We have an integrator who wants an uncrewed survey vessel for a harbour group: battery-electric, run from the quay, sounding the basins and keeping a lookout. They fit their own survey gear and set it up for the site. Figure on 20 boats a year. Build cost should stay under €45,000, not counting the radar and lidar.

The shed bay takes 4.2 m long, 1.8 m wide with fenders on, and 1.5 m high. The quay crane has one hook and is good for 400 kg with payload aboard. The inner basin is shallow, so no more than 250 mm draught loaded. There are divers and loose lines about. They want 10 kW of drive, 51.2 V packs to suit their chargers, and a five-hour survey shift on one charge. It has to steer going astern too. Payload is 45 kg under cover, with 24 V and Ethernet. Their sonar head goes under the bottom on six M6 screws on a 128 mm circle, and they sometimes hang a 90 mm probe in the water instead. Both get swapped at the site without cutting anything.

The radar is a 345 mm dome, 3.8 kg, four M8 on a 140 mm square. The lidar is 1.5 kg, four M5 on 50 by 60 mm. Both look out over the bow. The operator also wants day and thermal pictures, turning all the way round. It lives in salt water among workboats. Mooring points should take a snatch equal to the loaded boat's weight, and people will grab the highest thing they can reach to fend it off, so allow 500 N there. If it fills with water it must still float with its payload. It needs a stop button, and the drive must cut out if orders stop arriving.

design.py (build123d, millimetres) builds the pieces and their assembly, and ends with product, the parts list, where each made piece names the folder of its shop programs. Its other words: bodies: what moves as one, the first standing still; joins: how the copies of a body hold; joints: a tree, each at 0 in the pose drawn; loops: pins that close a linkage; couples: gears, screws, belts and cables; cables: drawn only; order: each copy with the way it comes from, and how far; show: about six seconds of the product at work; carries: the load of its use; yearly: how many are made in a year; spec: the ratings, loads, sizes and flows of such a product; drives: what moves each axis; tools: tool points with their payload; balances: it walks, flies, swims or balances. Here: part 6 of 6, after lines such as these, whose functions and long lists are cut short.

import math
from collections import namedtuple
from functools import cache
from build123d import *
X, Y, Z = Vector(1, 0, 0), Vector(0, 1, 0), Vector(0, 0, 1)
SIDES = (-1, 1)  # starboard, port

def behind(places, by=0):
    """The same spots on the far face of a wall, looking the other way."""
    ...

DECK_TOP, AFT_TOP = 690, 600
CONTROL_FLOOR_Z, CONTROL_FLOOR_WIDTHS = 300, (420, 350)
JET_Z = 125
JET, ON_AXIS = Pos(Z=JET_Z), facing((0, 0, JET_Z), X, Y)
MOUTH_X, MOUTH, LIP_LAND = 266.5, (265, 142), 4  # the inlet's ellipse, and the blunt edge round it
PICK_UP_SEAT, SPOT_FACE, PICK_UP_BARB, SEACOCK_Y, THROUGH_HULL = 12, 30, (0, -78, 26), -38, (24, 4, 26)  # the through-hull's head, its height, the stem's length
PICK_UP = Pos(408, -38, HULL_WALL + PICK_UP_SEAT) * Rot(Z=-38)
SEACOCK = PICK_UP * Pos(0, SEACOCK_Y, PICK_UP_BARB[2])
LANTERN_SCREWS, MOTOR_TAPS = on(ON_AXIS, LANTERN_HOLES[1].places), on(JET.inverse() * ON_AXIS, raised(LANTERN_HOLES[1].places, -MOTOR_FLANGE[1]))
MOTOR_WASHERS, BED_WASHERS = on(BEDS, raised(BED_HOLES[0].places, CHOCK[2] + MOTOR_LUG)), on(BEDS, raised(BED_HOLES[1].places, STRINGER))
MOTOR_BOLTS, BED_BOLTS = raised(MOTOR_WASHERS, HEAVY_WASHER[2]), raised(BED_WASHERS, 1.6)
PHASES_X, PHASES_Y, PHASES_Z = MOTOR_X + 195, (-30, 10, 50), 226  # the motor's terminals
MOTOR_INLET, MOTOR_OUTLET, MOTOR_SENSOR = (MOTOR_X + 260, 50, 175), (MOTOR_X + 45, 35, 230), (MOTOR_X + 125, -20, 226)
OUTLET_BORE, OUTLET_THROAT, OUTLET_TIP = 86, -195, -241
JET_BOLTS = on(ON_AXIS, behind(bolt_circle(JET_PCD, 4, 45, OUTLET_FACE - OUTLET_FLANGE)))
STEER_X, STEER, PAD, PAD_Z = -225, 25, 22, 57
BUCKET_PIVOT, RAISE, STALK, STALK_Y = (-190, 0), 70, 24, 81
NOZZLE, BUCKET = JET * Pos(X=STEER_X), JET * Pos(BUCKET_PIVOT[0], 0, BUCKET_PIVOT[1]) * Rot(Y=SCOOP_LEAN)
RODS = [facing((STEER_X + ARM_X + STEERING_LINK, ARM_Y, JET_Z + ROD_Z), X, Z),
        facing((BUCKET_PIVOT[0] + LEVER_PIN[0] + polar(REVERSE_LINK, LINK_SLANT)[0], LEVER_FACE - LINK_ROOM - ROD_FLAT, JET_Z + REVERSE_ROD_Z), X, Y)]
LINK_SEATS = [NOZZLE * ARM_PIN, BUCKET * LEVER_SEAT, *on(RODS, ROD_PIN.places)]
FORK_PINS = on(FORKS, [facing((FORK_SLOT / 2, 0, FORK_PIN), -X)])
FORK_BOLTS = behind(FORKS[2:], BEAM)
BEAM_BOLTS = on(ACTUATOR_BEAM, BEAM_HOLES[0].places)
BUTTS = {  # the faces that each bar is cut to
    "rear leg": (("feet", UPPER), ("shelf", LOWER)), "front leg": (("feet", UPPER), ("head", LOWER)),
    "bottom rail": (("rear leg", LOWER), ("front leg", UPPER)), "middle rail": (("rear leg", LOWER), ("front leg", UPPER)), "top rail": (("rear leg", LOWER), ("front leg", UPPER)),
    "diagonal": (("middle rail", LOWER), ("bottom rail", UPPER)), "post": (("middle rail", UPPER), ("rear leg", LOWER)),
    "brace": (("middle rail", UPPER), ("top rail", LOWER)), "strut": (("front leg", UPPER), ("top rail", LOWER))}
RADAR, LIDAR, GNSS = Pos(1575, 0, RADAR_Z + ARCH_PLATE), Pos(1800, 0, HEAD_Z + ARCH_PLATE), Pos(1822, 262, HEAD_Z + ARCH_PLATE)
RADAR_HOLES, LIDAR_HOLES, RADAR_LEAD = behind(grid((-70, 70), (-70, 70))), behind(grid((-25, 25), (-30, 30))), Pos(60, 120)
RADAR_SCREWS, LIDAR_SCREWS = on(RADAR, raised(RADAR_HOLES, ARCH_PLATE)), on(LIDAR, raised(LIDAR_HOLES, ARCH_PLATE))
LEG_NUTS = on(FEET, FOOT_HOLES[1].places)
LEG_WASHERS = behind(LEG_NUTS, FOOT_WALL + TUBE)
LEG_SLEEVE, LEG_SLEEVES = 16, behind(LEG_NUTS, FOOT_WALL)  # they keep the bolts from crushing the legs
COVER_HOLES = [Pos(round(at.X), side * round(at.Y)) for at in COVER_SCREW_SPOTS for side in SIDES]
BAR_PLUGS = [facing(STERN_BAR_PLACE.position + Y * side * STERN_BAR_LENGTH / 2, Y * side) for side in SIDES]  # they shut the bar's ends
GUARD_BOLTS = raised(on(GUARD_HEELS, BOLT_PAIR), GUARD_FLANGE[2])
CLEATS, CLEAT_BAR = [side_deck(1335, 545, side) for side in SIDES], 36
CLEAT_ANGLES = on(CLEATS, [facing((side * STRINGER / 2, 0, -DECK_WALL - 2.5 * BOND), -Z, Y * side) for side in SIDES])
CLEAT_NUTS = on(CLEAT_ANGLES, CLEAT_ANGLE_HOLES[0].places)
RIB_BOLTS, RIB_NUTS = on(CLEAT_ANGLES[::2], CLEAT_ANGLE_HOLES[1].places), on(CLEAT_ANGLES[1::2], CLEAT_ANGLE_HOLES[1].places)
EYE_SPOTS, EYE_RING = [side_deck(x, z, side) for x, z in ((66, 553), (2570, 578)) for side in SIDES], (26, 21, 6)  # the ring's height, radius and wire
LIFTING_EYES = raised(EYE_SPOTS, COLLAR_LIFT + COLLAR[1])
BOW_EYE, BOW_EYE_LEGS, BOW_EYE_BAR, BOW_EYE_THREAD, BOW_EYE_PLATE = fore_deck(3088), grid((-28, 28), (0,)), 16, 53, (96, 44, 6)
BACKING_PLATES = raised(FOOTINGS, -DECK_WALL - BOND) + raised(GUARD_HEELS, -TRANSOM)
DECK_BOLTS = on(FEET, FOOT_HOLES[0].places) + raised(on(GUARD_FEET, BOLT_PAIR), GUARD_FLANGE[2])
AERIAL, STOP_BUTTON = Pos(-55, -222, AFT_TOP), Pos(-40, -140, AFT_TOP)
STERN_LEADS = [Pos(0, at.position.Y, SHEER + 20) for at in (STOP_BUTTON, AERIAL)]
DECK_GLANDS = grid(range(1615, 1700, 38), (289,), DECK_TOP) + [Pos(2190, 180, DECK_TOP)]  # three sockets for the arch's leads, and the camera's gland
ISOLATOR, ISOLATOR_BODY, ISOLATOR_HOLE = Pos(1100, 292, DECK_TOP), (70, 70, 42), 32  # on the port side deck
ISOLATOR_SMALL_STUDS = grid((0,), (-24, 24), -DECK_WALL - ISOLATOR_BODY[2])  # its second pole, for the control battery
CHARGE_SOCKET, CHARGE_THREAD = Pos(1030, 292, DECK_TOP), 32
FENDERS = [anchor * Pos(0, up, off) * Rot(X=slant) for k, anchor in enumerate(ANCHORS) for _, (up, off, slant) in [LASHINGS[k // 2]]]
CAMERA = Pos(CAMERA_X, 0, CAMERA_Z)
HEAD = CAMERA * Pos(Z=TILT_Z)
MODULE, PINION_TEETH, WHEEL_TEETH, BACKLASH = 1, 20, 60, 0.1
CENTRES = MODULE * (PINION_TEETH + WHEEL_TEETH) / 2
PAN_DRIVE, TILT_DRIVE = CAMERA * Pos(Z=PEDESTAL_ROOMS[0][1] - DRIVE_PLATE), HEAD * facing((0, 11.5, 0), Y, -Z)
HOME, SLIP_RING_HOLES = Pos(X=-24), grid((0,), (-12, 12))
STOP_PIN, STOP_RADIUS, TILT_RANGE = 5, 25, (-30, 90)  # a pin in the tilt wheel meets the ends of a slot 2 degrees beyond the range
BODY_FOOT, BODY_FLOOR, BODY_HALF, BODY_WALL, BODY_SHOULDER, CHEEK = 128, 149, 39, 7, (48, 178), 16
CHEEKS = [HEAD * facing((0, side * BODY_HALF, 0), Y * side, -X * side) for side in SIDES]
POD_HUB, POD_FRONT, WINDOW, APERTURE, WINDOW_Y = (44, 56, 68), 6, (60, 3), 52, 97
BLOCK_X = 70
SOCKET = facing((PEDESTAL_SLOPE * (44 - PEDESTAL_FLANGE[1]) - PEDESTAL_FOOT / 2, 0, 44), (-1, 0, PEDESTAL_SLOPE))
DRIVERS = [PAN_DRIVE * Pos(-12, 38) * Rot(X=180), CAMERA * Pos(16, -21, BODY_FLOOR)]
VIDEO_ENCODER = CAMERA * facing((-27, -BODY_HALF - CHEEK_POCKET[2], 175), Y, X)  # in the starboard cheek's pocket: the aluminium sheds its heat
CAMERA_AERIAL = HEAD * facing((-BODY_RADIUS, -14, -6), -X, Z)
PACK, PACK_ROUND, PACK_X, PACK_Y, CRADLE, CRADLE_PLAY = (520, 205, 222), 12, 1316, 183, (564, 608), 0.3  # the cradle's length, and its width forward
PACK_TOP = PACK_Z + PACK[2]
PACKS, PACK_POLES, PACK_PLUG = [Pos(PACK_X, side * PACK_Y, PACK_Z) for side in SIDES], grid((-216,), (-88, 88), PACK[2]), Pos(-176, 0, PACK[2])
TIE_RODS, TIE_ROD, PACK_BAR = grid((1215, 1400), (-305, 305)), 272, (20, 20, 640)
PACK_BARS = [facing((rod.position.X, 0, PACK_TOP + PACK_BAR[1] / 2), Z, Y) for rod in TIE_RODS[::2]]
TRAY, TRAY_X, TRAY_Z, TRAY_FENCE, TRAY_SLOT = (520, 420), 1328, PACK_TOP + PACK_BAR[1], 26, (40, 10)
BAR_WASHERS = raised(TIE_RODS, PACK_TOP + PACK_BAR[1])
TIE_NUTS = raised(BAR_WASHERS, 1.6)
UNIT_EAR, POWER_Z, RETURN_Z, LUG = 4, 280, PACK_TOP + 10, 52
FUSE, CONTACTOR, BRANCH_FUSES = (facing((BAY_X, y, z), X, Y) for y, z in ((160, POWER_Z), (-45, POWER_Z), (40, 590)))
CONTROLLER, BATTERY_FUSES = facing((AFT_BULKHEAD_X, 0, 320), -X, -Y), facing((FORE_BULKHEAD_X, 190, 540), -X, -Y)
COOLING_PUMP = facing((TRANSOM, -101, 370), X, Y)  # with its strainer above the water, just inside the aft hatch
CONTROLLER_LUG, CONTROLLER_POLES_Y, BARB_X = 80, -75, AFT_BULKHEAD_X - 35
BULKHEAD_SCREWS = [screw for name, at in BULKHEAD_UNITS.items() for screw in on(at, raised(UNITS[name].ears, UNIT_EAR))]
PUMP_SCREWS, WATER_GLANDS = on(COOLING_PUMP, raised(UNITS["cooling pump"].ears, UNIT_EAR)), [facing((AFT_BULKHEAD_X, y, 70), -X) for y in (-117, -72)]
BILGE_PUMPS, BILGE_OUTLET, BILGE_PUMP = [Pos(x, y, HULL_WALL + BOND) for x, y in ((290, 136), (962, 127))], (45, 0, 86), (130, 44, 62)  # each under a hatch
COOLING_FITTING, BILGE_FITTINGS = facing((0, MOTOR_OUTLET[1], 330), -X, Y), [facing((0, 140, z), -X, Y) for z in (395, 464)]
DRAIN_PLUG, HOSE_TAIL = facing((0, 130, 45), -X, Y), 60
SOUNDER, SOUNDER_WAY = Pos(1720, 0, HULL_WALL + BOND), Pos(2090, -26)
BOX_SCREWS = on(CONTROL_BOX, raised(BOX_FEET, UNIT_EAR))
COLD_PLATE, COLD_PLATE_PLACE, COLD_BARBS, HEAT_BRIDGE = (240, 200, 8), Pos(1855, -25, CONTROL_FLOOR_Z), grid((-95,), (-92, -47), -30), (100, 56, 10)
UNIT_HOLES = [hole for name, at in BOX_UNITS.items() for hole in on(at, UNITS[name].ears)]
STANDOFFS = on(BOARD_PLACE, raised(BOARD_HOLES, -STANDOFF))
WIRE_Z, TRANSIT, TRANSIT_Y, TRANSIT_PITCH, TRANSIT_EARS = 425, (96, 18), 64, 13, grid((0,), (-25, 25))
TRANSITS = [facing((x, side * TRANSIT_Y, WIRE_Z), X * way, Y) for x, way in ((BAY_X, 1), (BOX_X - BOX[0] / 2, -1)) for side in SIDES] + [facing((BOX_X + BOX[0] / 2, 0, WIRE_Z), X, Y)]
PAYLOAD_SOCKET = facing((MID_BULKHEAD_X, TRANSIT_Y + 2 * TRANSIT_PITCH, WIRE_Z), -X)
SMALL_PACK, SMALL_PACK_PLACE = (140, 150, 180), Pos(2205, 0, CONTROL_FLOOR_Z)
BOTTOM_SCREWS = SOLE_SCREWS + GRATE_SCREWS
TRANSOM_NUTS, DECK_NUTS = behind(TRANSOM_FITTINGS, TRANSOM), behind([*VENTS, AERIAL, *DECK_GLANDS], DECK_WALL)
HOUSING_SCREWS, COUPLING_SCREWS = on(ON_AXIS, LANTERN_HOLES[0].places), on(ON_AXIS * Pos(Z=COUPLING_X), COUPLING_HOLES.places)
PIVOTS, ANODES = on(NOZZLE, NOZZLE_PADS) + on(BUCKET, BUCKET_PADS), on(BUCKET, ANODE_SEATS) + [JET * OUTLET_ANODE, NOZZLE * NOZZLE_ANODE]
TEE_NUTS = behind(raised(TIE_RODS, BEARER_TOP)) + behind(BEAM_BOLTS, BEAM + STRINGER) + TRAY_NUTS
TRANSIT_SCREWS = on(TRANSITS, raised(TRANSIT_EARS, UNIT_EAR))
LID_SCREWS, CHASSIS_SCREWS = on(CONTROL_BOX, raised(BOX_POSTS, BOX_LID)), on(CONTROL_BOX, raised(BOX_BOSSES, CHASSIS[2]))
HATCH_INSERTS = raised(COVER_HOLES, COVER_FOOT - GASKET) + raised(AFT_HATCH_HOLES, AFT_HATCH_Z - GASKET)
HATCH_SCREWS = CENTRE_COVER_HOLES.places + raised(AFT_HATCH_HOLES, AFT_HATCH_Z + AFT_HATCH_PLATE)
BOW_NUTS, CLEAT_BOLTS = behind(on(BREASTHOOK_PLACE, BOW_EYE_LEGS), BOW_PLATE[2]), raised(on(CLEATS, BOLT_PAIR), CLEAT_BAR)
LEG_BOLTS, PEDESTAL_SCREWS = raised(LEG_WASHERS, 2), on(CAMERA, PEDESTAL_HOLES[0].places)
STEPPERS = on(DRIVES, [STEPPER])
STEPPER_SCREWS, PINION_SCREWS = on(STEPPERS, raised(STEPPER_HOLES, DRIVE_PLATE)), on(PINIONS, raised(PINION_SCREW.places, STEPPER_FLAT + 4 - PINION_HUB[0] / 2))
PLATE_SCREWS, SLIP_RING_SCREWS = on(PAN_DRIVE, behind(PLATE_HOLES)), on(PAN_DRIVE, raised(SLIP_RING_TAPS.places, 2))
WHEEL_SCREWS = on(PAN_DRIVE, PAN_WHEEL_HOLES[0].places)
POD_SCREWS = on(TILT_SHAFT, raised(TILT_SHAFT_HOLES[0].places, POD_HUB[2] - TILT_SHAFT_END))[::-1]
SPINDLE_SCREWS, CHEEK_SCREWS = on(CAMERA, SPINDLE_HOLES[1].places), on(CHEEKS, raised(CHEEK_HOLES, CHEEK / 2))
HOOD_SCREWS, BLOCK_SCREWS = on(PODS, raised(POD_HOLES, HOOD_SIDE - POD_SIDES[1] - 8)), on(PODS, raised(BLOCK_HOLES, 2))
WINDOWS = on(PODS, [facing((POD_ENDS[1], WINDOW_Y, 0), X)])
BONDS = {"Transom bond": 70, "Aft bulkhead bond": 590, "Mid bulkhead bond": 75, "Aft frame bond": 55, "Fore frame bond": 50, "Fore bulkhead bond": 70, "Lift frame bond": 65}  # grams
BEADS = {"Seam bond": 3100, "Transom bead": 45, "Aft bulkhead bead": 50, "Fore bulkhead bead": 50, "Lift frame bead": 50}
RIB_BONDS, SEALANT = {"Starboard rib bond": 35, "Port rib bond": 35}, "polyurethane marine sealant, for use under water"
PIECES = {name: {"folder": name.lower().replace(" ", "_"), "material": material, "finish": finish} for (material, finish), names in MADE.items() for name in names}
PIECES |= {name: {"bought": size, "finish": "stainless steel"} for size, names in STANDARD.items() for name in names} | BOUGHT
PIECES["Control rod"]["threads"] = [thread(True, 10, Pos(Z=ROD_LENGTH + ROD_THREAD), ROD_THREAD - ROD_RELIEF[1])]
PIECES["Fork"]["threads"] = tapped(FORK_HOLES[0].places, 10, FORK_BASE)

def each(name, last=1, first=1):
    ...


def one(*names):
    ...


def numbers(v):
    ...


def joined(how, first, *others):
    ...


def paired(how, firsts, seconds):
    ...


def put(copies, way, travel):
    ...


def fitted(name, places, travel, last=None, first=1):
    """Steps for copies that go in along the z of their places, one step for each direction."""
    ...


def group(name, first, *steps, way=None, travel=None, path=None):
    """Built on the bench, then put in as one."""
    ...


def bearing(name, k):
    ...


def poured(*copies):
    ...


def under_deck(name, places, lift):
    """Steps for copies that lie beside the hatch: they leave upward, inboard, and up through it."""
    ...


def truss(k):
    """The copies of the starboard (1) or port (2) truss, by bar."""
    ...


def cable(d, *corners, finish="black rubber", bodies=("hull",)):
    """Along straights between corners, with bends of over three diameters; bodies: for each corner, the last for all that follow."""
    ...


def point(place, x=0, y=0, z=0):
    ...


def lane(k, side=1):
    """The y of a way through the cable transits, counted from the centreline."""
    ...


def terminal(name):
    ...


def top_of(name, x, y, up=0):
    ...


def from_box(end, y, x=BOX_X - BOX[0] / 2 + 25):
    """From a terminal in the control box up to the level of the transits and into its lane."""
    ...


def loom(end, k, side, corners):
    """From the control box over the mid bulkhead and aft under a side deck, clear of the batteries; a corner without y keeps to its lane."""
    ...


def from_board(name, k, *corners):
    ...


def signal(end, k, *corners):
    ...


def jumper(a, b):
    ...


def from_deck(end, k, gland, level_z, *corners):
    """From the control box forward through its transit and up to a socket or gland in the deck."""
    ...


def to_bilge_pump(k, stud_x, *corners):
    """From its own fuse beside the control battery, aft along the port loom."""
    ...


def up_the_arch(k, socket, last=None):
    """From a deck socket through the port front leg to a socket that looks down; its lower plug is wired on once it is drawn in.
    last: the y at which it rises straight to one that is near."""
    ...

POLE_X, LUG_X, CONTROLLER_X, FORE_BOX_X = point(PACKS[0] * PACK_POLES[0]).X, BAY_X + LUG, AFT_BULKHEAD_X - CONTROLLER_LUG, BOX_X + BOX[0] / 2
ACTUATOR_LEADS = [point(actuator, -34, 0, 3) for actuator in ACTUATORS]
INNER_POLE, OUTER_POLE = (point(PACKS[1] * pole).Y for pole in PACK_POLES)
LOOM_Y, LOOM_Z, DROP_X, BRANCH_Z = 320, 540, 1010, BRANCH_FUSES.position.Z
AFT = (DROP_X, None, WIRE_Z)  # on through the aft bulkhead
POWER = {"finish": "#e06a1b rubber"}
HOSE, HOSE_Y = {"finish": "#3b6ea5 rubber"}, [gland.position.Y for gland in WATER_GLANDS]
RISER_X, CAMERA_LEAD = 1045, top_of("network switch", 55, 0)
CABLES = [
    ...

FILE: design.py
    *(cable(14, (CONTROLLER_X - 8, y, POWER_Z), (PHASES_X, y, POWER_Z), (PHASES_X, y, PHASES_Z), **POWER) for y in PHASES_Y),
    cable(6, MOTOR_SENSOR, (*MOTOR_SENSOR[:2], 350), (CONTROLLER_X + 10, MOTOR_SENSOR[1], 350)),
    cable(8, (LUG_X + 2, 125, POWER_Z + 5), (LUG_X + 2, 116, BRANCH_Z), (LUG_X, 73, BRANCH_Z), **POWER),
    cable(5, (LUG_X + 2, -27, POWER_Z + 5), (LUG_X, 10, BRANCH_Z - 3), **POWER),
    cable(8, point(CHARGE_SOCKET, 0, -7, -34), point(CHARGE_SOCKET, 0, -7, -65), (LUG_X, 50, DECK_TOP - 65), (LUG_X, 50, BRANCH_Z + 3), **POWER),
    cable(8, point(CHARGE_SOCKET, 0, 7, -34), point(CHARGE_SOCKET, 0, 7, -110), point(CHARGE_SOCKET, 0, -598, -110), point(CHARGE_SOCKET, 0, -598, RETURN_Z - DECK_TOP), (POLE_X - 3, -OUTER_POLE - 4, RETURN_Z)),
    cable(6, *loom(terminal("charge pilot"), 6, 1, [])[:6], *(point(CHARGE_SOCKET, 10, y, z) for y, z in ((-42, -192), (0, -140), (0, -34)))),
    cable(6, *from_box(top_of("network switch", -55, 0), lane(5)), point(PAYLOAD_SOCKET, z=-24)),
    from_board("cooling pump", 0, AFT, (560, None, WIRE_Z), (200, 0, WIRE_Z), (130, 0, 370), (53, 15, 370), point(COOLING_PUMP, 65, 0, 35)),
    from_board("reverse actuator", 1, AFT, (640, None, WIRE_Z), ACTUATOR_LEADS[1] + Vector(22, 0, 70), ACTUATOR_LEADS[1] + X * 22, ACTUATOR_LEADS[1]),
    from_board("stop button", 2, AFT, (560, None, WIRE_Z), (60, STOP_BUTTON.position.Y, WIRE_Z), point(STERN_LEADS[0], 60), point(STERN_LEADS[0], STOP_BUTTON.position.X), point(STOP_BUTTON, z=-47)),
    from_board("steering actuator", 3, AFT, (560, None, WIRE_Z), ACTUATOR_LEADS[0] + X * 13, ACTUATOR_LEADS[0]),
    from_board("contactor", 4, (DROP_X, None, 385), (915, -45, 385), point(CONTACTOR, 0, 31, 23)),
    to_bilge_pump(5, -12, (DROP_X, lane(6), 470), (975, lane(6), 380), (975, lane(6), 140), point(BILGE_PUMPS[1], 13, 0, 110), point(BILGE_PUMPS[1], 13, 0, BILGE_PUMP[2])),
    to_bilge_pump(7, -36, (DROP_X, lane(6), WIRE_Z), (250, lane(6), WIRE_Z), point(BILGE_PUMPS[0], -40, 0, 200), point(BILGE_PUMPS[0], -40, 0, BILGE_PUMP[2])),
    signal(top_of("computer", -58, -50), 0, AFT, (BARB_X - 5, None, WIRE_Z), (BARB_X - 5, None, 385)),
    *(signal(top_of("computer", x, -50), k, (DROP_X, None, plug.Z), plug - X * 60, plug) for x, k, pack in ((-44, 1, 1), (-30, 2, 0)) for plug in [point(PACKS[pack] * PACK_PLUG, -8, 0, 4)]),
    signal(top_of("radio", -20, 0), 3, AFT, (600, None, WIRE_Z), (70, -170, WIRE_Z), point(STERN_LEADS[1], 70, 52), point(STERN_LEADS[1], 70), point(STERN_LEADS[1], AERIAL.position.X), point(AERIAL, z=-17)),
    signal(top_of("converter", -20, 12), 4, (LUG_X, 30, 512), (LUG_X, 30, BRANCH_Z - 3)),
    signal(top_of("converter", -20, -12), 5, (DROP_X, None, 450), (POLE_X, -LOOM_Y, 450), (POLE_X, -LOOM_Y, RETURN_Z), (POLE_X, -OUTER_POLE - 5, RETURN_Z)),
    jumper(top_of("converter", 45, 0), terminal("converter")), jumper(terminal("computer supply"), top_of("computer", -58, -25)), jumper(terminal("computer link"), top_of("computer", -58, 50)),
    jumper(top_of("radio", 20, 0), top_of("computer", -16, -50)), jumper(top_of("navigation unit", -20, 0), top_of("computer", -2, -50)),
    jumper(terminal("sensor supply"), top_of("network switch", -38, 8)), jumper(top_of("network switch", -20, 0), top_of("computer", 14, -30)),
    jumper(terminal("camera motors"), CAMERA_LEAD), jumper(top_of("computer", 45, -20), CAMERA_LEAD),  # the steppers' supply and CAN join the camera's lead
    cable(5, *from_box(terminal("battery") + Y * 2.54, -TRANSIT_PITCH, FORE_BOX_X - 25), point(SMALL_PACK_PLACE, -SMALL_PACK[0] / 2, -TRANSIT_PITCH, WIRE_Z - CONTROL_FLOOR_Z)),
    cable(5, *from_box(terminal("battery") - Y * 2.54, -3 * TRANSIT_PITCH, FORE_BOX_X - 25), *((FORE_BOX_X + 70, y, z) for y, z in ((-3 * TRANSIT_PITCH, WIRE_Z), (-3 * TRANSIT_PITCH, 560), (LOOM_Y, 560))),
          (1500, LOOM_Y, 560), *(point(ISOLATOR * ISOLATOR_SMALL_STUDS[0], x, 0, z) for x, z in ((200, -43), (0, -43), (0, -12))), **POWER),
    cable(5, *(point(SMALL_PACK_PLACE, 43, 55, z) for z in (SMALL_PACK[2], 240)), point(BATTERY_FUSES, 39, 0, LUG), **POWER),
    cable(5, *(point(BATTERY_FUSES, 12, y, LUG) for y in (3, 35)), *(point(ISOLATOR * ISOLATOR_SMALL_STUDS[1], x, 0, z) for x, z in ((950, -68), (0, -68), (0, -12))), **POWER),
    cable(6, *from_box(top_of("network switch", 0, 0), -2 * TRANSIT_PITCH, FORE_BOX_X - 25), point(SOUNDER_WAY, z=WIRE_Z), point(SOUNDER_WAY, z=200), point(SOUNDER, z=194), point(SOUNDER, z=44)),
    *(from_deck(end, 6 - k, DECK_GLANDS[k], 590 + 15 * k, point(DECK_GLANDS[k], z=-17))
      for k, end in enumerate((top_of("network switch", 18, 0), top_of("network switch", 36, 0), top_of("navigation unit", -5, 0)))),
    up_the_arch(0, point(RADAR * RADAR_LEAD, z=-14)), up_the_arch(1, point(LIDAR, z=-14)), up_the_arch(2, point(GNSS, z=-18), GNSS.position.Y),
    from_deck(CAMERA_LEAD, 3, DECK_GLANDS[3], 648, point(DECK_GLANDS[3], z=66), point(CAMERA * SOCKET, z=130), point(CAMERA * SOCKET, z=90)),
    # inside the camera
    cable(3, point(CAMERA * SOCKET, 0, 3, -10), point(CAMERA * SOCKET, 0, 3, -26), point(CAMERA, -55, 38, 50), point(DRIVERS[0], -17, 0, 7)),
    cable(3, point(CAMERA * SOCKET, 0, -3, -10), point(CAMERA, 0, 0, 32), point(PAN_DRIVE, z=-2)),
    cable(3, point(DRIVERS[0], 8, 0, 12), point(CAMERA, -4, 38, 20), point(CAMERA, CENTRES, 38, 20), point(CAMERA, CENTRES, 21, 20)),
    cable(3, point(DRIVERS[0], -10, 0, 12), point(CAMERA, -22, 38, 26), point(CAMERA, -24, 0, 26), point(PAN_DRIVE * HOME, z=-3)),
    cable(3, point(PAN_DRIVE, z=32), point(CAMERA, 0, 0, 173), point(CAMERA, 8, -21, 173), point(DRIVERS[1], -8, 0, 12), bodies=("pan",)),
    cable(3, point(PAN_DRIVE, 1, 0, 32), point(CAMERA, 1, 0, 166), point(VIDEO_ENCODER, 9, 9, 36), point(VIDEO_ENCODER, 9, 9, 12), bodies=("pan",)),
    cable(3, point(DRIVERS[1], -4, -11, 12), point(DRIVERS[1], -4, -11, 28), bodies=("pan",)),
    cable(3, point(DRIVERS[1], 12, 8, 12), point(CAMERA, 44, -8, 262), point(CAMERA, 0, -8, 262), point(TILT_DRIVE * HOME, z=-3), bodies=("pan",)),
    cable(3, point(VIDEO_ENCODER, -4, -11, 12), point(VIDEO_ENCODER, -4, -11, 30), point(CAMERA, -40, -14, 232), point(CAMERA_AERIAL, z=-BODY_WALL - 3), bodies=("pan",)),
    *(cable(3, point(VIDEO_ENCODER, -11, y + 14, 12), point(VIDEO_ENCODER, -11, y + 14, y + 56), point(CAMERA, -52, y + 8, 215), point(HEAD, -46, y + 8, 34), point(HEAD, 0, y, 44), point(HEAD, 0, y, 0), point(HEAD, 0, side * WINDOW_Y, 0), point(HEAD, x, side * WINDOW_Y, 0),
            bodies=("pan", "pan", "pan", "pan", "tilt")) for side, y, x in ((-1, -16, BLOCK_X - 45), (1, -12, BLOCK_X - 22))),
    # hoses: cooling water from the seacock by pump, cold plate, controller and motor to the transom; both bilge pumps to the transom
    cable(14, point(PICK_UP, *PICK_UP_BARB), point(PICK_UP, 0, -133, PICK_UP_BARB[2]), point(COOLING_PUMP, -42, 0, 311), point(COOLING_PUMP, -42, 0, 90), **HOSE),
    cable(14, *(point(COOLING_PUMP, 42, 0, z) for z in (90, 460)), (640, HOSE_Y[0], 370), (765, HOSE_Y[0], 370), (765, HOSE_Y[0], 70), point(COLD_PLATE_PLACE * COLD_BARBS[0], z=-200), point(COLD_PLATE_PLACE * COLD_BARBS[0]), **HOSE),
    cable(14, *(point(COLD_PLATE_PLACE * COLD_BARBS[1], z=z) for z in (0, -200)), (795, HOSE_Y[1], 70), (795, HOSE_Y[1], 146), (BARB_X, -50, 194), point(CONTROLLER, 50, -87, 35), **HOSE),
    cable(14, point(CONTROLLER, -50, -87, 35), (BARB_X, *MOTOR_INLET[1:]), MOTOR_INLET, **HOSE),
    cable(14, MOTOR_OUTLET, point(COOLING_FITTING, z=-MOTOR_OUTLET[0]), point(COOLING_FITTING, z=-HOSE_TAIL), **HOSE),
    *(cable(20, point(pump, *BILGE_OUTLET), point(fitting, z=-pump.position.X - BILGE_OUTLET[0]), point(fitting, z=-HOSE_TAIL), finish="#d9dcdf rubber") for pump, fitting in zip(BILGE_PUMPS, BILGE_FITTINGS))]

ARCH_WELDS = [[bars[name], bars[other], "weld"] for bars in (truss(1), truss(2)) for name in BUTTS for other, _ in BUTTS[name] if other in bars]
for k, bars in ((1, truss(1)), (2, truss(2))):
    ARCH_WELDS += paired("weld", each("Cross tube", 3), [bars["rear leg"], bars["top rail"], bars["front leg"]]) + joined("weld", f"Knee-{k}", bars["middle rail"], "Cross tube-1")
    ARCH_WELDS += paired("weld", ["Radar plate-1", f"Leg sleeve-{k}", f"Leg sleeve-{k + 2}"], [bars["top rail"], bars["rear leg"], bars["front leg"]])
LANYARDS = each("Aft lanyard", 2) + each("Mid lanyard", 2) + each("Fore lanyard", 2)
JOINS = [
    # The boat is bonded with structural adhesive, its intake with polyurethane sealant
    # Each fitting and bolt through hull, transom or deck is bedded in that sealant, and each screw in metal has thread locker
    *joined("glue", "Intake-1", "Hull-1"), *joined("glue", "Intake bed-1", "Intake-1", "Transom-1", *each("Jet sleeve", 4)),
    *joined("glue", "Hull-1", *one("Deck", "Seam bond", *BONDS, *RIB_BONDS, "Well foot", "Stem guard", "Echo sounder", "Starboard rub rail", "Port rub rail"), *each("Bilge pump", 2)),
    *paired("glue", one(*BONDS), one("Transom", "Aft bulkhead", "Mid bulkhead", "Aft bottom frame", "Fore bottom frame", "Fore bulkhead", "Lift frame")),
    *paired("glue", one(*BEADS)[1:], one("Transom", "Aft bulkhead", "Fore bulkhead", "Lift frame")), *paired("glue", one(*RIB_BONDS), each("Cleat rib", 2)),
    *paired("glue", each("Collar bed", 4) * 2, each("Eye collar", 4) + each("Aft chainplate", 2) + each("Fore chainplate", 2)),
    *joined("glue", "Well tube-1", "Well foot-1", "Well coaming-1"), *joined("glue", "Well coaming-1", "Well gasket-1"),  # the tube with solvent cement
    *joined("glue", "Aft bulkhead bond-1", *each("Stringer", 2), *each("Bearer", 2), "Keelson-1"), *joined("glue", "Lift frame-1", "Bow foam-1"),
    *joined("glue", "Deck-1", *one(*BEADS, *RIB_BONDS, "Counter", "Coaming", "Aft coaming", "Plinth", "Nose cap", "Breasthook"), *each("Backing plate", 6), *each("Collar bed", 4)),
    *joined("glue", "Transom-1", "Counter-1", *each("Stringer", 2), *each("Backing plate", 10, 7), *each("Jet sleeve", 4)),
    *joined("glue", "Aft bulkhead-1", *each("Stringer", 2), *each("Bearer", 2), "Keelson-1", *each("Side foam", 2)),
    *joined("glue", "Mid bulkhead-1", *each("Bearer", 2), "Control floor-1"), *joined("glue", "Fore bulkhead-1", "Control floor-1", "Bow foam-1"),
    *joined("glue", "Battery floor-1", *each("Bearer", 2), "Keelson-1", "Battery cradle-1"), *joined("glue", "Control floor-1", "Control cradle-1"), *paired("glue", each("Aft foam", 2), each("Stringer", 2)),
    *joined("glue", "Coaming-1", "Cover gasket-1"), *joined("glue", "Aft coaming-1", "Aft gasket-1"),
    *joined("glue", "Payload tray-1", "Tray fence-1"), *paired("glue", each("Motor bed", 2), each("Motor chock", 2)),
    *joined("glue", "Control box-1", "Cold plate-1"), *joined("glue", "Chassis plate-1", *each("Heat bridge", 3)), *joined("glue", "Cheek-1", "Video encoder-1"),  # heat-conducting adhesive
    # inserts are melted in
    *joined("press", "Coaming-1", *each("Hatch insert", len(COVER_HOLES))), *joined("press", "Aft coaming-1", *each("Hatch insert", len(HATCH_INSERTS), len(COVER_HOLES) + 1)),
    *joined("press", "Well foot-1", *each("Well insert", 6)), *joined("press", "Well coaming-1", *each("Well lid insert", 6)),
    *joined("press", "Plinth-1", *each("Plinth insert", 4)), *joined("glue", "Payload tray-1", *each("Tee nut", 12, 9)),  # these nuts hold no bolt until a payload comes, so they are bedded in epoxy
    *joined("press", "Jet shaft-1", "Face seal head-1", "Slinger-1"),
    *joined("press", "Bearing housing-1", "Face seal seat-1", *each("Shaft bearing outer ring", 2)), *joined("glue", "Jet shaft-1", *each("Shaft bearing inner ring", 2)),  # retaining compound
    # circlips are sprung into their grooves with pliers
    *joined("snap", "Jet shaft-1", *each("Shaft circlip", 5)), *joined("snap", "Bearing housing-1", "Bore circlip-1"), *paired("snap", each("Rod gland", 2), each("Rod circlip", 2)),
    *joined("press", "Stator-1", "Tail bush-1", "Wear ring-1"), *joined("snap", "Port front leg-1", *each("Grommet", 6)),
    *joined("press", "Steering nozzle-1", *each("Pivot bush", 2)), *joined("press", "Reversing bucket-1", *each("Pivot bush", 4, 3)),
    *ARCH_WELDS, *joined("weld", "Radar plate-1", *each("Cross tube", 2)), *joined("weld", "Head plate-1", "Cross tube-3"),  # TIG
    *paired("weld", each("Stern guard", 2) * 3, each("Guard flange", 4) + ["Stern bar-1"] * 2), *joined("weld", "Jet guard-1", *each("Guard flange", 6, 5)),
    *joined("press", "Stern bar-1", *each("Bar plug", 2)),
    *joined("tie", "Starboard sling-1", "Lifting eye-1", "Lifting eye-3"), *joined("tie", "Port sling-1", "Lifting eye-2", "Lifting eye-4"),  # choked through their sewn eyes
    *paired("tie", LANYARDS * 2, each("Lifting eye", 2) + each("Cleat", 2) + each("Lifting eye", 4, 3) + each("Ring fender", 6)),
    *joined("press", "Pedestal-1", *each("Camera bearing outer ring", 2), "Pan seal-1"), *paired("press", each("Cheek", 2) * 2, each("Camera bearing outer ring", 4, 3) + each("Tilt seal", 2)),
    *joined("glue", "Spindle-1", *each("Camera bearing inner ring", 2)), *joined("glue", "Tilt shaft-1", *each("Camera bearing inner ring", 4, 3)),
    *joined("press", "Drive sleeve-1", "Spindle-1", "Slip ring rotor-1"), *joined("press", "Tilt wheel-1", "Stop pin-1"),
    *paired("press", ["Pedestal-1"] * 2 + ["Cheek-1", "Pan body-1", "Cheek-2", "Pan body-1"], each("Dowel", 6)),
    *joined("glue", "Motor plate-1", "Home sensor-1", "Stepper driver-1"), *joined("glue", "Pan body-1", "Home sensor-2", "Stepper driver-2", "Camera aerial-1"),
    *paired("glue", one("Pan wheel", "Tilt wheel"), each("Home magnet", 2)), *paired("glue", each("Pod", 2), one("Glass window", "Lens seal"))]

BUILD_DECK, LOWER_DECK = group(
    "deck", "Deck-1", *fitted("Backing plate", behind(BACKING_PLATES), 40, 6),
    *(step for k in (1, 2) for step in group(
        f"rib {k}", f"Cleat rib-{k}", *(put(f"Cleat angle-{j}", Plane(CLEAT_ANGLES[j - 1]).y_dir, 20) for j in (2 * k - 1, 2 * k)),
        *fitted("Rib bolt", RIB_BOLTS, 60, 2 * k, 2 * k - 1), *fitted("Rib nut", RIB_NUTS, 30, 2 * k, 2 * k - 1), way=-Plane(CLEATS[k - 1]).z_dir, travel=200)),
    *fitted("Cleat", CLEATS, 40), *fitted("Cleat bolt", CLEAT_BOLTS, 70), *fitted("Cleat nut", CLEAT_NUTS, 40),
    *fitted("Breasthook", BOW_NUTS[:1], 80), *fitted("Bow eye", [BOW_EYE], 70), *fitted("Bow plate", BOW_NUTS[:1], 50), *fitted("Bow nut", BOW_NUTS, 40),
    put(each("Vent", 3) + each("Deck connector", 3) + one("Deck gland", "Aerial", "Charge socket"), Z, 40), *fitted("Deck nut", DECK_NUTS, 30),
    put(one("Stop button", "Stop button head"), Z, 60), put(one("Stop button nut", "Charge socket nut"), -Z, 60),
    put(one("Isolator", "Isolator knob"), -Z, 60), put(each("Isolator screw", 4), Z, 30), put(one("Coaming", "Aft coaming"), Z, 40), *fitted("Hatch insert", HATCH_INSERTS, 20),
    *group("plinth", "Plinth-1", put(each("Plinth insert", 4), Z, 20), way=Z, travel=60),
    put(each("Arch foot", 4), Z, 40), *fitted("Deck bolt", DECK_BOLTS, 60, 8), way=Z, travel=600)
ORDER = [
    {"put": ["Hull-1"]}, put("Intake-1", Z, 550), put("Grate-1", -Z, 40), *fitted("Bottom screw", BOTTOM_SCREWS, 40), put(one("Water pick-up", "Seacock lever"), Z, 550), put("Through-hull-1", -Z, 40),
    put("Echo sounder-1", Z, 550), *group("well foot", "Well foot-1", put(each("Well insert", 6), -Z, 20), way=Z, travel=550), put("Well blank-1", -Z, 20), put(each("Well screw", 6), -Z, 30),
    *poured("Aft frame bond-1", "Fore frame bond-1"), put(one("Aft bottom frame", "Fore bottom frame"), Z, 550),
    *group("frame", "Transom-1",
           put(each("Rod gland", 2) + each("Bilge fitting", 2) + one("Cooling fitting", "Drain plug"), -X, 90), put(each("Rod seal", 2), -X, 30), put(each("Rod circlip", 2), -X, 30),
           *fitted("Transom nut", TRANSOM_NUTS, 70), put(each("Rod gland nut", 2), X, 40), put(each("Backing plate", 10, 7) + each("Jet sleeve", 4) + each("Aft chainplate", 2), X, 70),
           put(each("Chainplate washer", 6), -X, 20), put(each("Aft chainplate bolt", 6), -X, 40),
           put(each("Stringer", 2), X, 80),
           *group("aft bulkhead", "Aft bulkhead-1", put(each("Power gland", 2) + each("Water gland", 2) + one("Hose gland"), -X, 30),
                  put(each("Power gland nut", 2) + each("Water gland nut", 2) + one("Hose gland nut"), X, 30), way=X, travel=60),
           put(each("Bearer", 2) + ["Keelson-1"], X, 40),
           put("Mid bulkhead-1", X, 40), put("Control floor-1", X, 40), put("Fore bulkhead-1", X, 40), put(each("Motor bed", 2), Z, 700),
           *fitted("Bed washer", BED_WASHERS, 400), *fitted("Bed bolt", BED_BOLTS, 400), *fitted("Tee nut", TEE_NUTS, 400, 8, 5),
           *group("battery floor", "Battery floor-1", put(each("Tee nut", 4), -Z, 30), way=Z, travel=600),
           put(each("Aft foam", 2) + each("Side foam", 2), Z, 650), put("Bow foam-1", X, 40),
           *group("lift frame", "Lift frame-1", put(each("Fore chainplate", 2), X, 40), put(each("Chainplate washer", 12, 7), -X, 20), put(each("Fore chainplate bolt", 6), -X, 40), way=X, travel=400),
           way=Z, travel=700),
    *poured(*one("Intake bed", "Transom bond", "Aft bulkhead bond", "Mid bulkhead bond", "Fore bulkhead bond", "Lift frame bond")),
    put("O-ring-1", X, 20),
    *group("cartridge", "Bearing housing-1",
           *group("shaft", "Jet shaft-1", put("Slinger-1", X, 100), put("Shaft circlip-3", X, 100), put(bearing("Shaft", 1), X, 100), put(bearing("Shaft", 2), X, 100), put("Shaft circlip-4", X, 100),
                  put("Key-2", Y, 30), way=X, travel=480),
           put("Bore circlip-1", X, 70), put(one("Face seal seat", "Face seal head"), -X, 440), put("Shaft circlip-5", -X, 410), path=[[402, 0, 0], [0, 0, 650]]),
    {"put": ["Motor lantern-1"], "path": [[120, 0, 0], [0, 0, 650]]}, *fitted("Housing screw", HOUSING_SCREWS, 200),
    put("Shaft circlip-2", -X, 130), put("Key-1", Y, 30), put("Impeller-1", -X, 130), put("Shaft circlip-1", -X, 60),
    put(each("Control rod", 2), -X, 140), *group("stator", "Stator-1", put("Tail bush-1", X, 120), put("Wear ring-1", X, 90), put("Ring screw-1", Z, 30), way=-X, travel=130),
    *group("outlet", "Outlet-1", put("Anode-3", -Z, 20), put("Anode screw-3", -Z, 30), way=-X, travel=40), *fitted("Jet bolt", JET_BOLTS, 290),
    *group("nozzle", "Steering nozzle-1", *fitted("Pivot bush", behind(PIVOTS), 20, 2), put("Anode-4", -Z, 20), put("Anode screw-4", -Z, 30), way=-X, travel=80), *fitted("Pivot screw", PIVOTS, 40, 2),
    *group("bucket", "Reversing bucket-1", *fitted("Pivot bush", behind(PIVOTS), 20, 4, 3), *fitted("Anode", ANODES, 30, 2), *fitted("Anode screw", ANODES, 30, 2), way=-X, travel=180),
    *fitted("Pivot screw", PIVOTS, 40, 4, 3),
    put(each("Bilge pump", 2), Z, 700), put(one("Motor controller", "Battery fuses"), -X, 40), put(one("Main fuse", "Branch fuses", "Contactor"), X, 40),
    *fitted("Bulkhead screw", BULKHEAD_SCREWS, 90),
    put("Coupling-1", X, 110), {"put": one("Drive motor", "Drive motor rotor"), "path": [[50, 0, 0], [0, 0, 82], [-24, 0, 8], [0, 0, 120], [-330, 0, 0], [0, 0, 500]]},  # its way through the aft hatch
    *({"put": [f"Lantern screw-{k}"], "path": [[-40, 0, 0], [0, math.copysign(30, at.position.Y), 0], [0, 0, 650]]} for k, at in enumerate(LANTERN_SCREWS, 1)),
    *poured(*each("Motor chock", 2)), *fitted("Motor washer", MOTOR_WASHERS, 60), *fitted("Motor bolt", MOTOR_BOLTS, 60),
    *fitted("Coupling screw", COUPLING_SCREWS, 50),
    *({"put": each(name, 2), "path": [[60, 0, 0], [0, 0, 550]]} for name in ("Rod nut", "Fork")),

    *group("beam", "Actuator beam-1", put(each("Fork", 4, 3), -X, 20), *fitted("Fork bolt", FORK_BOLTS, 30), way=Z, travel=400), *fitted("Beam bolt", BEAM_BOLTS, 30),
    *({"put": [f"Actuator-{k}", f"Actuator rod-{k}"], "path": [[0, 0, 90], [60, 0, 0], [0, 0, 420]]} for k in (1, 2)), *fitted("Fork pin", FORK_PINS, 45),
    put("Cooling pump-1", X, 40), *fitted("Pump screw", PUMP_SCREWS, 90),
    *fitted("Link washer", LINK_SEATS, 30), put("Steering link-1", Z, 30), put("Reverse link-1", Z, 40), *fitted("Link screw", LINK_SEATS, 30),
    put(one("Battery cradle", "Control cradle"), Z, 600),
    *group("well", "Well tube-1", put("Well coaming-1", Z, 30), put(each("Well lid insert", 6), Z, 20), put("Well gasket-1", Z, 20), way=Z, travel=550),
    *group("well lid", "Well lid-1", put("Well gland-1", Z, 30), put("Well gland nut-1", -Z, 30), way=Z, travel=250), put(each("Well lid screw", 6), Z, 30),
    put("Payload socket-1", -X, 30), put("Payload socket nut-1", X, 30),
    *fitted("Cable transit", TRANSITS, 150, 2), *fitted("Transit screw", TRANSIT_SCREWS[:4], 150),
    *group("control box", "Control box-1", put("Cold plate-1", -Z, 20),
           *group("chassis", "Chassis plate-1", put(each("Heat bridge", 3), -Z, 20), put(one("Converter", "Radio", "Navigation unit", "Computer", "Network switch"), Z, 30),
                  *fitted("Unit screw", UNIT_HOLES, 70), *fitted("Standoff", STANDOFFS, 30),
                  put("Control board-1", Z, 30), *fitted("Board screw", STANDOFFS, 30), way=Z, travel=160),
           *fitted("Chassis screw", CHASSIS_SCREWS, 160), *fitted("Cable transit", TRANSITS, 30, 5, 3), *fitted("Box screw", TRANSIT_SCREWS[4:], 30), way=Z, travel=420),
    *fitted("Floor screw", BOX_SCREWS, 200),
    # The deck is finished and tried dry; then its five beads are laid, and it comes down on them while they are wet. The ribs' gaps are filled through the hatch
    BUILD_DECK, *poured(*one(*BEADS)), LOWER_DECK, *poured(*one(*RIB_BONDS)),
    put("Counter-1", (-1, 0, -0.1), 240), put("Inspection port-1", -Z, 20), {"put": each("Port screw", 6), "path": [[0, 0, -40], [-420, 0, 0]]}, put("Inspection lid-1", -Z, 30),
    *poured(*each("Collar bed", 4)), *fitted("Eye collar", EYE_SPOTS, 20), *fitted("Lifting eye", LIFTING_EYES, 40), {"put": ["Control battery-1"], "path": [[0, 0, 15], [-72, 0, 0], [0, 0, 450]]},
    {"put": ["Battery strap-1"], "path": [[0, 0, 190], [-100, 0, 0], [0, 0, 260]]}, put(each("Floor screw", 6, 5), Z, 420),
    {"put": ["Control box lid-1"], "path": [[0, 0, 30], [-150, 0, 0], [0, 0, 350]]}, *fitted("Lid screw", LID_SCREWS, 40),
    # The packs come down through the hatch and move outboard over the well; their bars go in on end and are laid across them
    *under_deck("Drive battery", PACKS, 270),
    *({"put": [f"Battery bar-{k}"], "turn": {"at": [bar.position.X, -PACK_Y - PACK[1] / 2, PACK_TOP], "axis": [1, 0, 0], "angle": 55}, "path": [[0, 0, 40], [0, 140, 0], [0, 0, 400]]}
      for k, bar in enumerate(PACK_BARS, 1)),
    *under_deck("Tie rod", TIE_RODS, 280), *under_deck("Bar washer", BAR_WASHERS, 280), *under_deck("Tie nut", TIE_NUTS, 280),
    *group("tray", "Payload tray-1", put(each("Tee nut", 12, 9), -Z, 30), put("Tray fence-1", Z, 20), way=Z, travel=400), put(each("Tray washer", 4), Z, 40), put(each("Tray bolt", 4), Z, 60),
    put("Starboard rub rail-1", (-0.3, -1, 0), 60), put("Port rub rail-1", (-0.3, 1, 0), 60), put("Nose cap-1", X, 160), put("Stem guard-1", X, 240),
    *group("guard", "Stern bar-1", put("Stern guard-1", -Y, 50), put("Stern guard-2", Y, 50), put(each("Guard flange", 2), -Z, 20), put(each("Guard flange", 4, 3), X, 20), way=(-1, 0, 0.3), travel=400),
    *group("jet guard", "Jet guard-1", put(each("Guard flange", 6, 5), X, 20), way=-X, travel=450),
    *fitted("Guard bolt", GUARD_BOLTS, 45), *fitted("Deck bolt", DECK_BOLTS, 35, 12, 9), *fitted("Bar plug", BAR_PLUGS, 30),
    put(one("Cover gasket", "Aft gasket"), Z, 20), put(one("Centre cover", "Aft hatch"), Z, 40), *fitted("Hatch screw", HATCH_SCREWS, 30),
    *group("arch", "Cross tube-1", put(each("Cross tube", 3, 2), Z, 40),
           *(step for k, side in enumerate(SIDES, 1) for first, *bars in [truss(k).values()] for step in group(f"truss {k}", first, *(put(bar, Y * side, 40) for bar in bars), way=Y * side, travel=40)),
           *fitted("Leg sleeve", LEG_SLEEVES, 40), put(each("Knee", 2), -X, 40), put(one("Radar plate", "Head plate"), Z, 20), way=Z, travel=200),
    put(each("Grommet", 6), -Y, 20), *fitted("Leg washer", LEG_WASHERS, 20), *fitted("Leg bolt", LEG_BOLTS, 70),
    *({"put": [f"Leg nut-{k}"], "path": [numbers(Plane(at).z_dir * 20), [0, 0, 100], [900, 0, 0]]} for k, at in enumerate(LEG_NUTS, 1)),
    put("Radar-1", Z, 30), *fitted("Radar screw", RADAR_SCREWS, 90), put(one("Lidar", "Satellite antenna"), Z, 30), *fitted("Lidar screw", LIDAR_SCREWS, 70), put("Antenna nut-1", -Z, 30),
    put("Pedestal gasket-1", Z, 20),
    *group("camera", "Pedestal-1",
           put(bearing("Camera", 1), -Z, 100), put(bearing("Camera", 2), Z, 30), put("Pan seal-1", Z, 30), put(each("Dowel", 2), -Z, 80),
           *group("head", "Pan body-1", put("Dowel-4", -Y, 20), put("Dowel-6", Y, 20),
                  put("Spindle gasket-1", -Z, 30), put("Spindle-1", -Z, 30), *fitted("Spindle screw", SPINDLE_SCREWS, 70), put("Camera aerial-1", -X, 30), put("Stepper driver-2", -Y, 60),
                  put(["Stepper-2", "Stepper shaft-2"], -Y, 70), put("Home sensor-2", -Y, 70), *fitted("Stepper screw", STEPPER_SCREWS, 40, 8, 5), put("Pinion-2", Y, 40), *fitted("Pinion screw", PINION_SCREWS, 12, 2, 2),
                  *group("tilt shaft", "Tilt shaft-1", put("Tilt wheel-1", Y, 50), put("Tilt wheel screw-1", -Z, 20), put(["Home magnet-2", "Stop pin-1"], -Y, 20), way=Y, travel=110),
                  *fitted("Cheek gasket", CHEEKS, 40),
                  *(step for k, side in enumerate(SIDES, 1) for step in group(f"cheek {k}", f"Cheek-{k}", put(bearing("Camera", k + 2), Y * -side, 20),
                         put(f"Dowel-{2 * k + 1}", Y * -side, 20), put(f"Tilt seal-{k}", Y * side, 20), *[put("Video encoder-1", Y, 20)] * (side < 0), way=Y * side, travel=40)),
                  *fitted("Cheek screw", CHEEK_SCREWS, 30), *fitted("Hub gasket", CHEEKS, 10), put("Pod-1", -Y, 30), put("Pod-2", Y, 30), *fitted("Pod screw", POD_SCREWS, 90),
                  put("Zoom camera-1", -Y, 80), {"put": ["Thermal camera-1"], "path": [[-8, 0, 0], [0, 80, 0]]}, *fitted("Camera screw", BLOCK_SCREWS, 80), put(one("Glass window", "Lens seal"), X, 20),
                  *fitted("Hood gasket", CHEEKS, 10), put("Starboard hood-1", -Y, 110), put("Port hood-1", Y, 110), *fitted("Hood screw", HOOD_SCREWS, 40), way=Z, travel=70),
           *group("pan wheel", "Pan wheel-1", put("Home magnet-1", -Z, 10), way=-Z, travel=100), *fitted("Wheel screw", WHEEL_SCREWS, 90),
           *group("pan drive", "Motor plate-1",
                  put(["Stepper-1", "Stepper shaft-1"], -Z, 30), *fitted("Stepper screw", STEPPER_SCREWS, 20, 4), put("Pinion-1", Z, 30), *fitted("Pinion screw", PINION_SCREWS, 12, 1),
                  put(one("Home sensor", "Stepper driver"), -Z, 20), put(one("Slip ring", "Slip ring rotor"), -Z, 40), *fitted("Slip ring screw", SLIP_RING_SCREWS, 20), put("Drive sleeve-1", Z, 20), way=-Z, travel=100),
           *fitted("Plate screw", PLATE_SCREWS, 80), *fitted("Camera socket", [CAMERA * SOCKET], 30), way=Z, travel=40),
    *({"put": [f"Pedestal screw-{k}"], "path": [[0, 0, 30], [0, 4 * at.position.Y, 0]]} for k, at in enumerate(PEDESTAL_SCREWS, 1)),
    *fitted("Ring fender", FENDERS, 100), *({"put": [copy], "in_place": "tied"} for copy in LANYARDS + one("Starboard sling", "Port sling"))]


def joint(name, on_body, moves, place, axis, span=None, kind="hinge", **more):
    return {"name": name, "type": kind, "on": on_body, "moves": moves, "at": numbers(place.position), "axis": numbers(axis), **({"range": span} if span else {}), **more}


def linkage(name, lever, k, axis):
    """The link on the lever's pin, and the rod that pushes it through the transom."""
    return [joint(f"{name} link", lever, f"{name} link", LINK_SEATS[k], axis, [-90, 90]), joint(f"{name} rod", "hull", f"{name} rod", RODS[k], X, ROD_TRAVEL[k], "slide")]


def rod_body(k):
    return [f"{name}-{k}" for name in ("Control rod", "Rod nut", "Fork", "Fork pin", "Actuator rod")] + [f"Link screw-{k + 2}", f"Link washer-{k + 2}"]


def geared(name, k):
    return {"follows": f"{name} motor", "drive": name, "ratio": -WHEEL_TEETH / PINION_TEETH, "between": [f"Pinion-{k}", f"{name.capitalize()} wheel-1"]}


PAYLOAD = 45  # kg of survey gear, bolted or lashed to the tray under the centre cover
ROD_TRAVEL = ([-30, 30], [-2, 96])
HOOK = (1230, 0, 2200)  # the crane's, over the loaded boat's centre of gravity
MOORING = 3300  # newtons: a snatch of the loaded boat's weight
product = {
    "name": "Uncrewed survey vessel", "yearly": 20, "pieces": PIECES, "balances": True,
    "bodies": {
        "hull": ["Hull-1"],
        "impeller": one("Jet shaft", "Impeller", "Coupling", "Drive motor rotor", "Face seal head", "Slinger") + each("Shaft circlip", 5) + each("Key", 2)
        + each("Coupling screw", 2) + each("Shaft bearing inner ring", 2),
        "nozzle": one("Steering nozzle", "Link screw", "Link washer") + each("Pivot bush", 2) + ["Anode-4", "Anode screw-4"], "steering link": one("Steering link"), "steering rod": rod_body(1),
        "bucket": ["Reversing bucket-1", "Link screw-2", "Link washer-2"] + each("Pivot bush", 4, 3) + each("Anode", 2) + each("Anode screw", 2),
        "reverse link": one("Reverse link"), "reverse rod": rod_body(2),
        "pan": one("Spindle", "Spindle gasket", "Pan wheel", "Home magnet", "Slip ring rotor", "Drive sleeve", "Pan body", "Video encoder", "Camera aerial") + ["Stepper-2", "Home sensor-2", "Stepper driver-2"]
        + each("Spindle screw", 4) + each("Dowel", 6, 3)
        + each("Wheel screw", 4) + each("Camera bearing inner ring", 2) + each("Camera bearing outer ring", 4, 3) + each("Cheek", 2) + each("Cheek gasket", 2) + each("Cheek screw", 12)
        + each("Tilt seal", 2) + each("Stepper screw", 8, 5),
        "pan motor": one("Stepper shaft", "Pinion", "Pinion screw"),
        "tilt": one("Tilt shaft", "Tilt wheel", "Tilt wheel screw", "Stop pin", "Zoom camera", "Thermal camera", "Glass window", "Lens seal", "Starboard hood", "Port hood") + ["Home magnet-2"]
        + each("Camera bearing inner ring", 4, 3) + each("Pod", 2) + each("Hub gasket", 2) + each("Hood gasket", 2) + each("Pod screw", 8) + each("Camera screw", 4) + each("Hood screw", 16),
        "tilt motor": ["Stepper shaft-2", "Pinion-2", "Pinion screw-2"], "stop button": one("Stop button head"), "isolator": one("Isolator knob"), "seacock": one("Seacock lever")},
    "joints": [
        joint("impeller", "hull", "impeller", JET, X),
        joint("steer", "hull", "nozzle", NOZZLE, Z, [-STEER, STEER]), *linkage("steering", "nozzle", 0, Z),
        joint("bucket", "hull", "bucket", BUCKET, Y, [0, RAISE]), *linkage("reverse", "bucket", 1, Y),
        joint("pan", "hull", "pan", CAMERA, Z), joint("pan motor", "hull", "pan motor", STEPPERS[0], Z),
        joint("tilt", "pan", "tilt", HEAD, -Y, list(TILT_RANGE)), joint("tilt motor", "pan", "tilt motor", STEPPERS[1], -Y),
        joint("stop button", "hull", "stop button", STOP_BUTTON, -Z, [0, 5], "slide", holds_by=one("Stop button", "Stop button head")),
        joint("isolator", "hull", "isolator", ISOLATOR, Z, [0, 90], holds_by=one("Isolator", "Isolator knob")),
        joint("seacock", "hull", "seacock", SEACOCK, Z, [0, 90], holds_by=one("Water pick-up", "Seacock lever"))],
    "loops": [{"between": [f"{name} link", f"{name} rod"], "at": numbers(LINK_SEATS[k].position), "axis": numbers(axis)} for name, k, axis in (("steering", 2, Z), ("reverse", 3, Y))],
    "couples": [geared("pan", 1), geared("tilt", 2)],
    "drives": [  # the actuators' 1500 N on their shortest levers; the steppers' 0.08 N m (0.13 peak) by 27:1 and 3:1, less a quarter
        {"joint": "impeller", "by": one("Drive motor", "Drive motor rotor"), "rated": 24, "peak": 34, "speed": 24000},
        {"joint": "steer", "by": one("Actuator", "Actuator rod"), "rated": 70, "peak": 70, "speed": 27, "brake": True},
        {"joint": "bucket", "by": ["Actuator-2", "Actuator rod-2"], "rated": 93, "peak": 93, "speed": 21, "brake": True},
        {"joint": "pan", "by": one("Stepper", "Stepper shaft"), "rated": 4.5, "peak": 7.5, "speed": 60},
        {"joint": "tilt", "by": ["Stepper-2", "Stepper shaft-2"], "rated": 4.5, "peak": 7.5, "speed": 40}],
    "tools": [{"on": "Glass window-1", "at": numbers(WINDOWS[0].position), "payload_kg": 0},  # the camera carries only itself
              {"on": "Payload tray-1", "at": [TRAY_X, 0, TRAY_Z + 116], "payload_kg": PAYLOAD}],
    "carries": [{"on": ["Payload tray-1"], "newtons": 10 * PAYLOAD}],
    "joins": JOINS, "cables": CABLES, "order": ORDER,
    "show": [{"move": {"bucket": RAISE, "impeller": 720, "pan": -60}, "seconds": 1.5}, {"move": {"steer": STEER, "impeller": 1440, "pan": -120, "tilt": 45}, "seconds": 1.5, "steady": True},
             {"move": {"steer": -STEER, "impeller": 2160, "pan": 70, "tilt": -20}, "seconds": 2, "steady": True}, {"move": {"steer": 0, "bucket": 0, "impeller": 2520, "pan": 0, "tilt": 0}, "seconds": 1.5}],
    "spec": {"grams": 255000,
             "volts": 51.2, "watts": 10000,
             "flows": [{"of": "water", "bar": 1.5, "in": [MOUTH_X, 0, 20], "out": [OUTLET_TIP + 10, 0, JET_Z], "bore": 15}],
             "loads": [{"joint": "impeller", "newton_metres": 34},
                       *({"on": f"Lifting eye-{k}", "newtons": 1100, "way": numbers((Vector(HOOK) - eye.position).normalized())} for k, eye in enumerate(LIFTING_EYES, 1)),
                       *({"on": copy, "newtons": MOORING, "way": way} for copy, way in (("Cleat-1", [0, -1, 0]), ("Bow eye-1", [1, 0, 0])))]}}
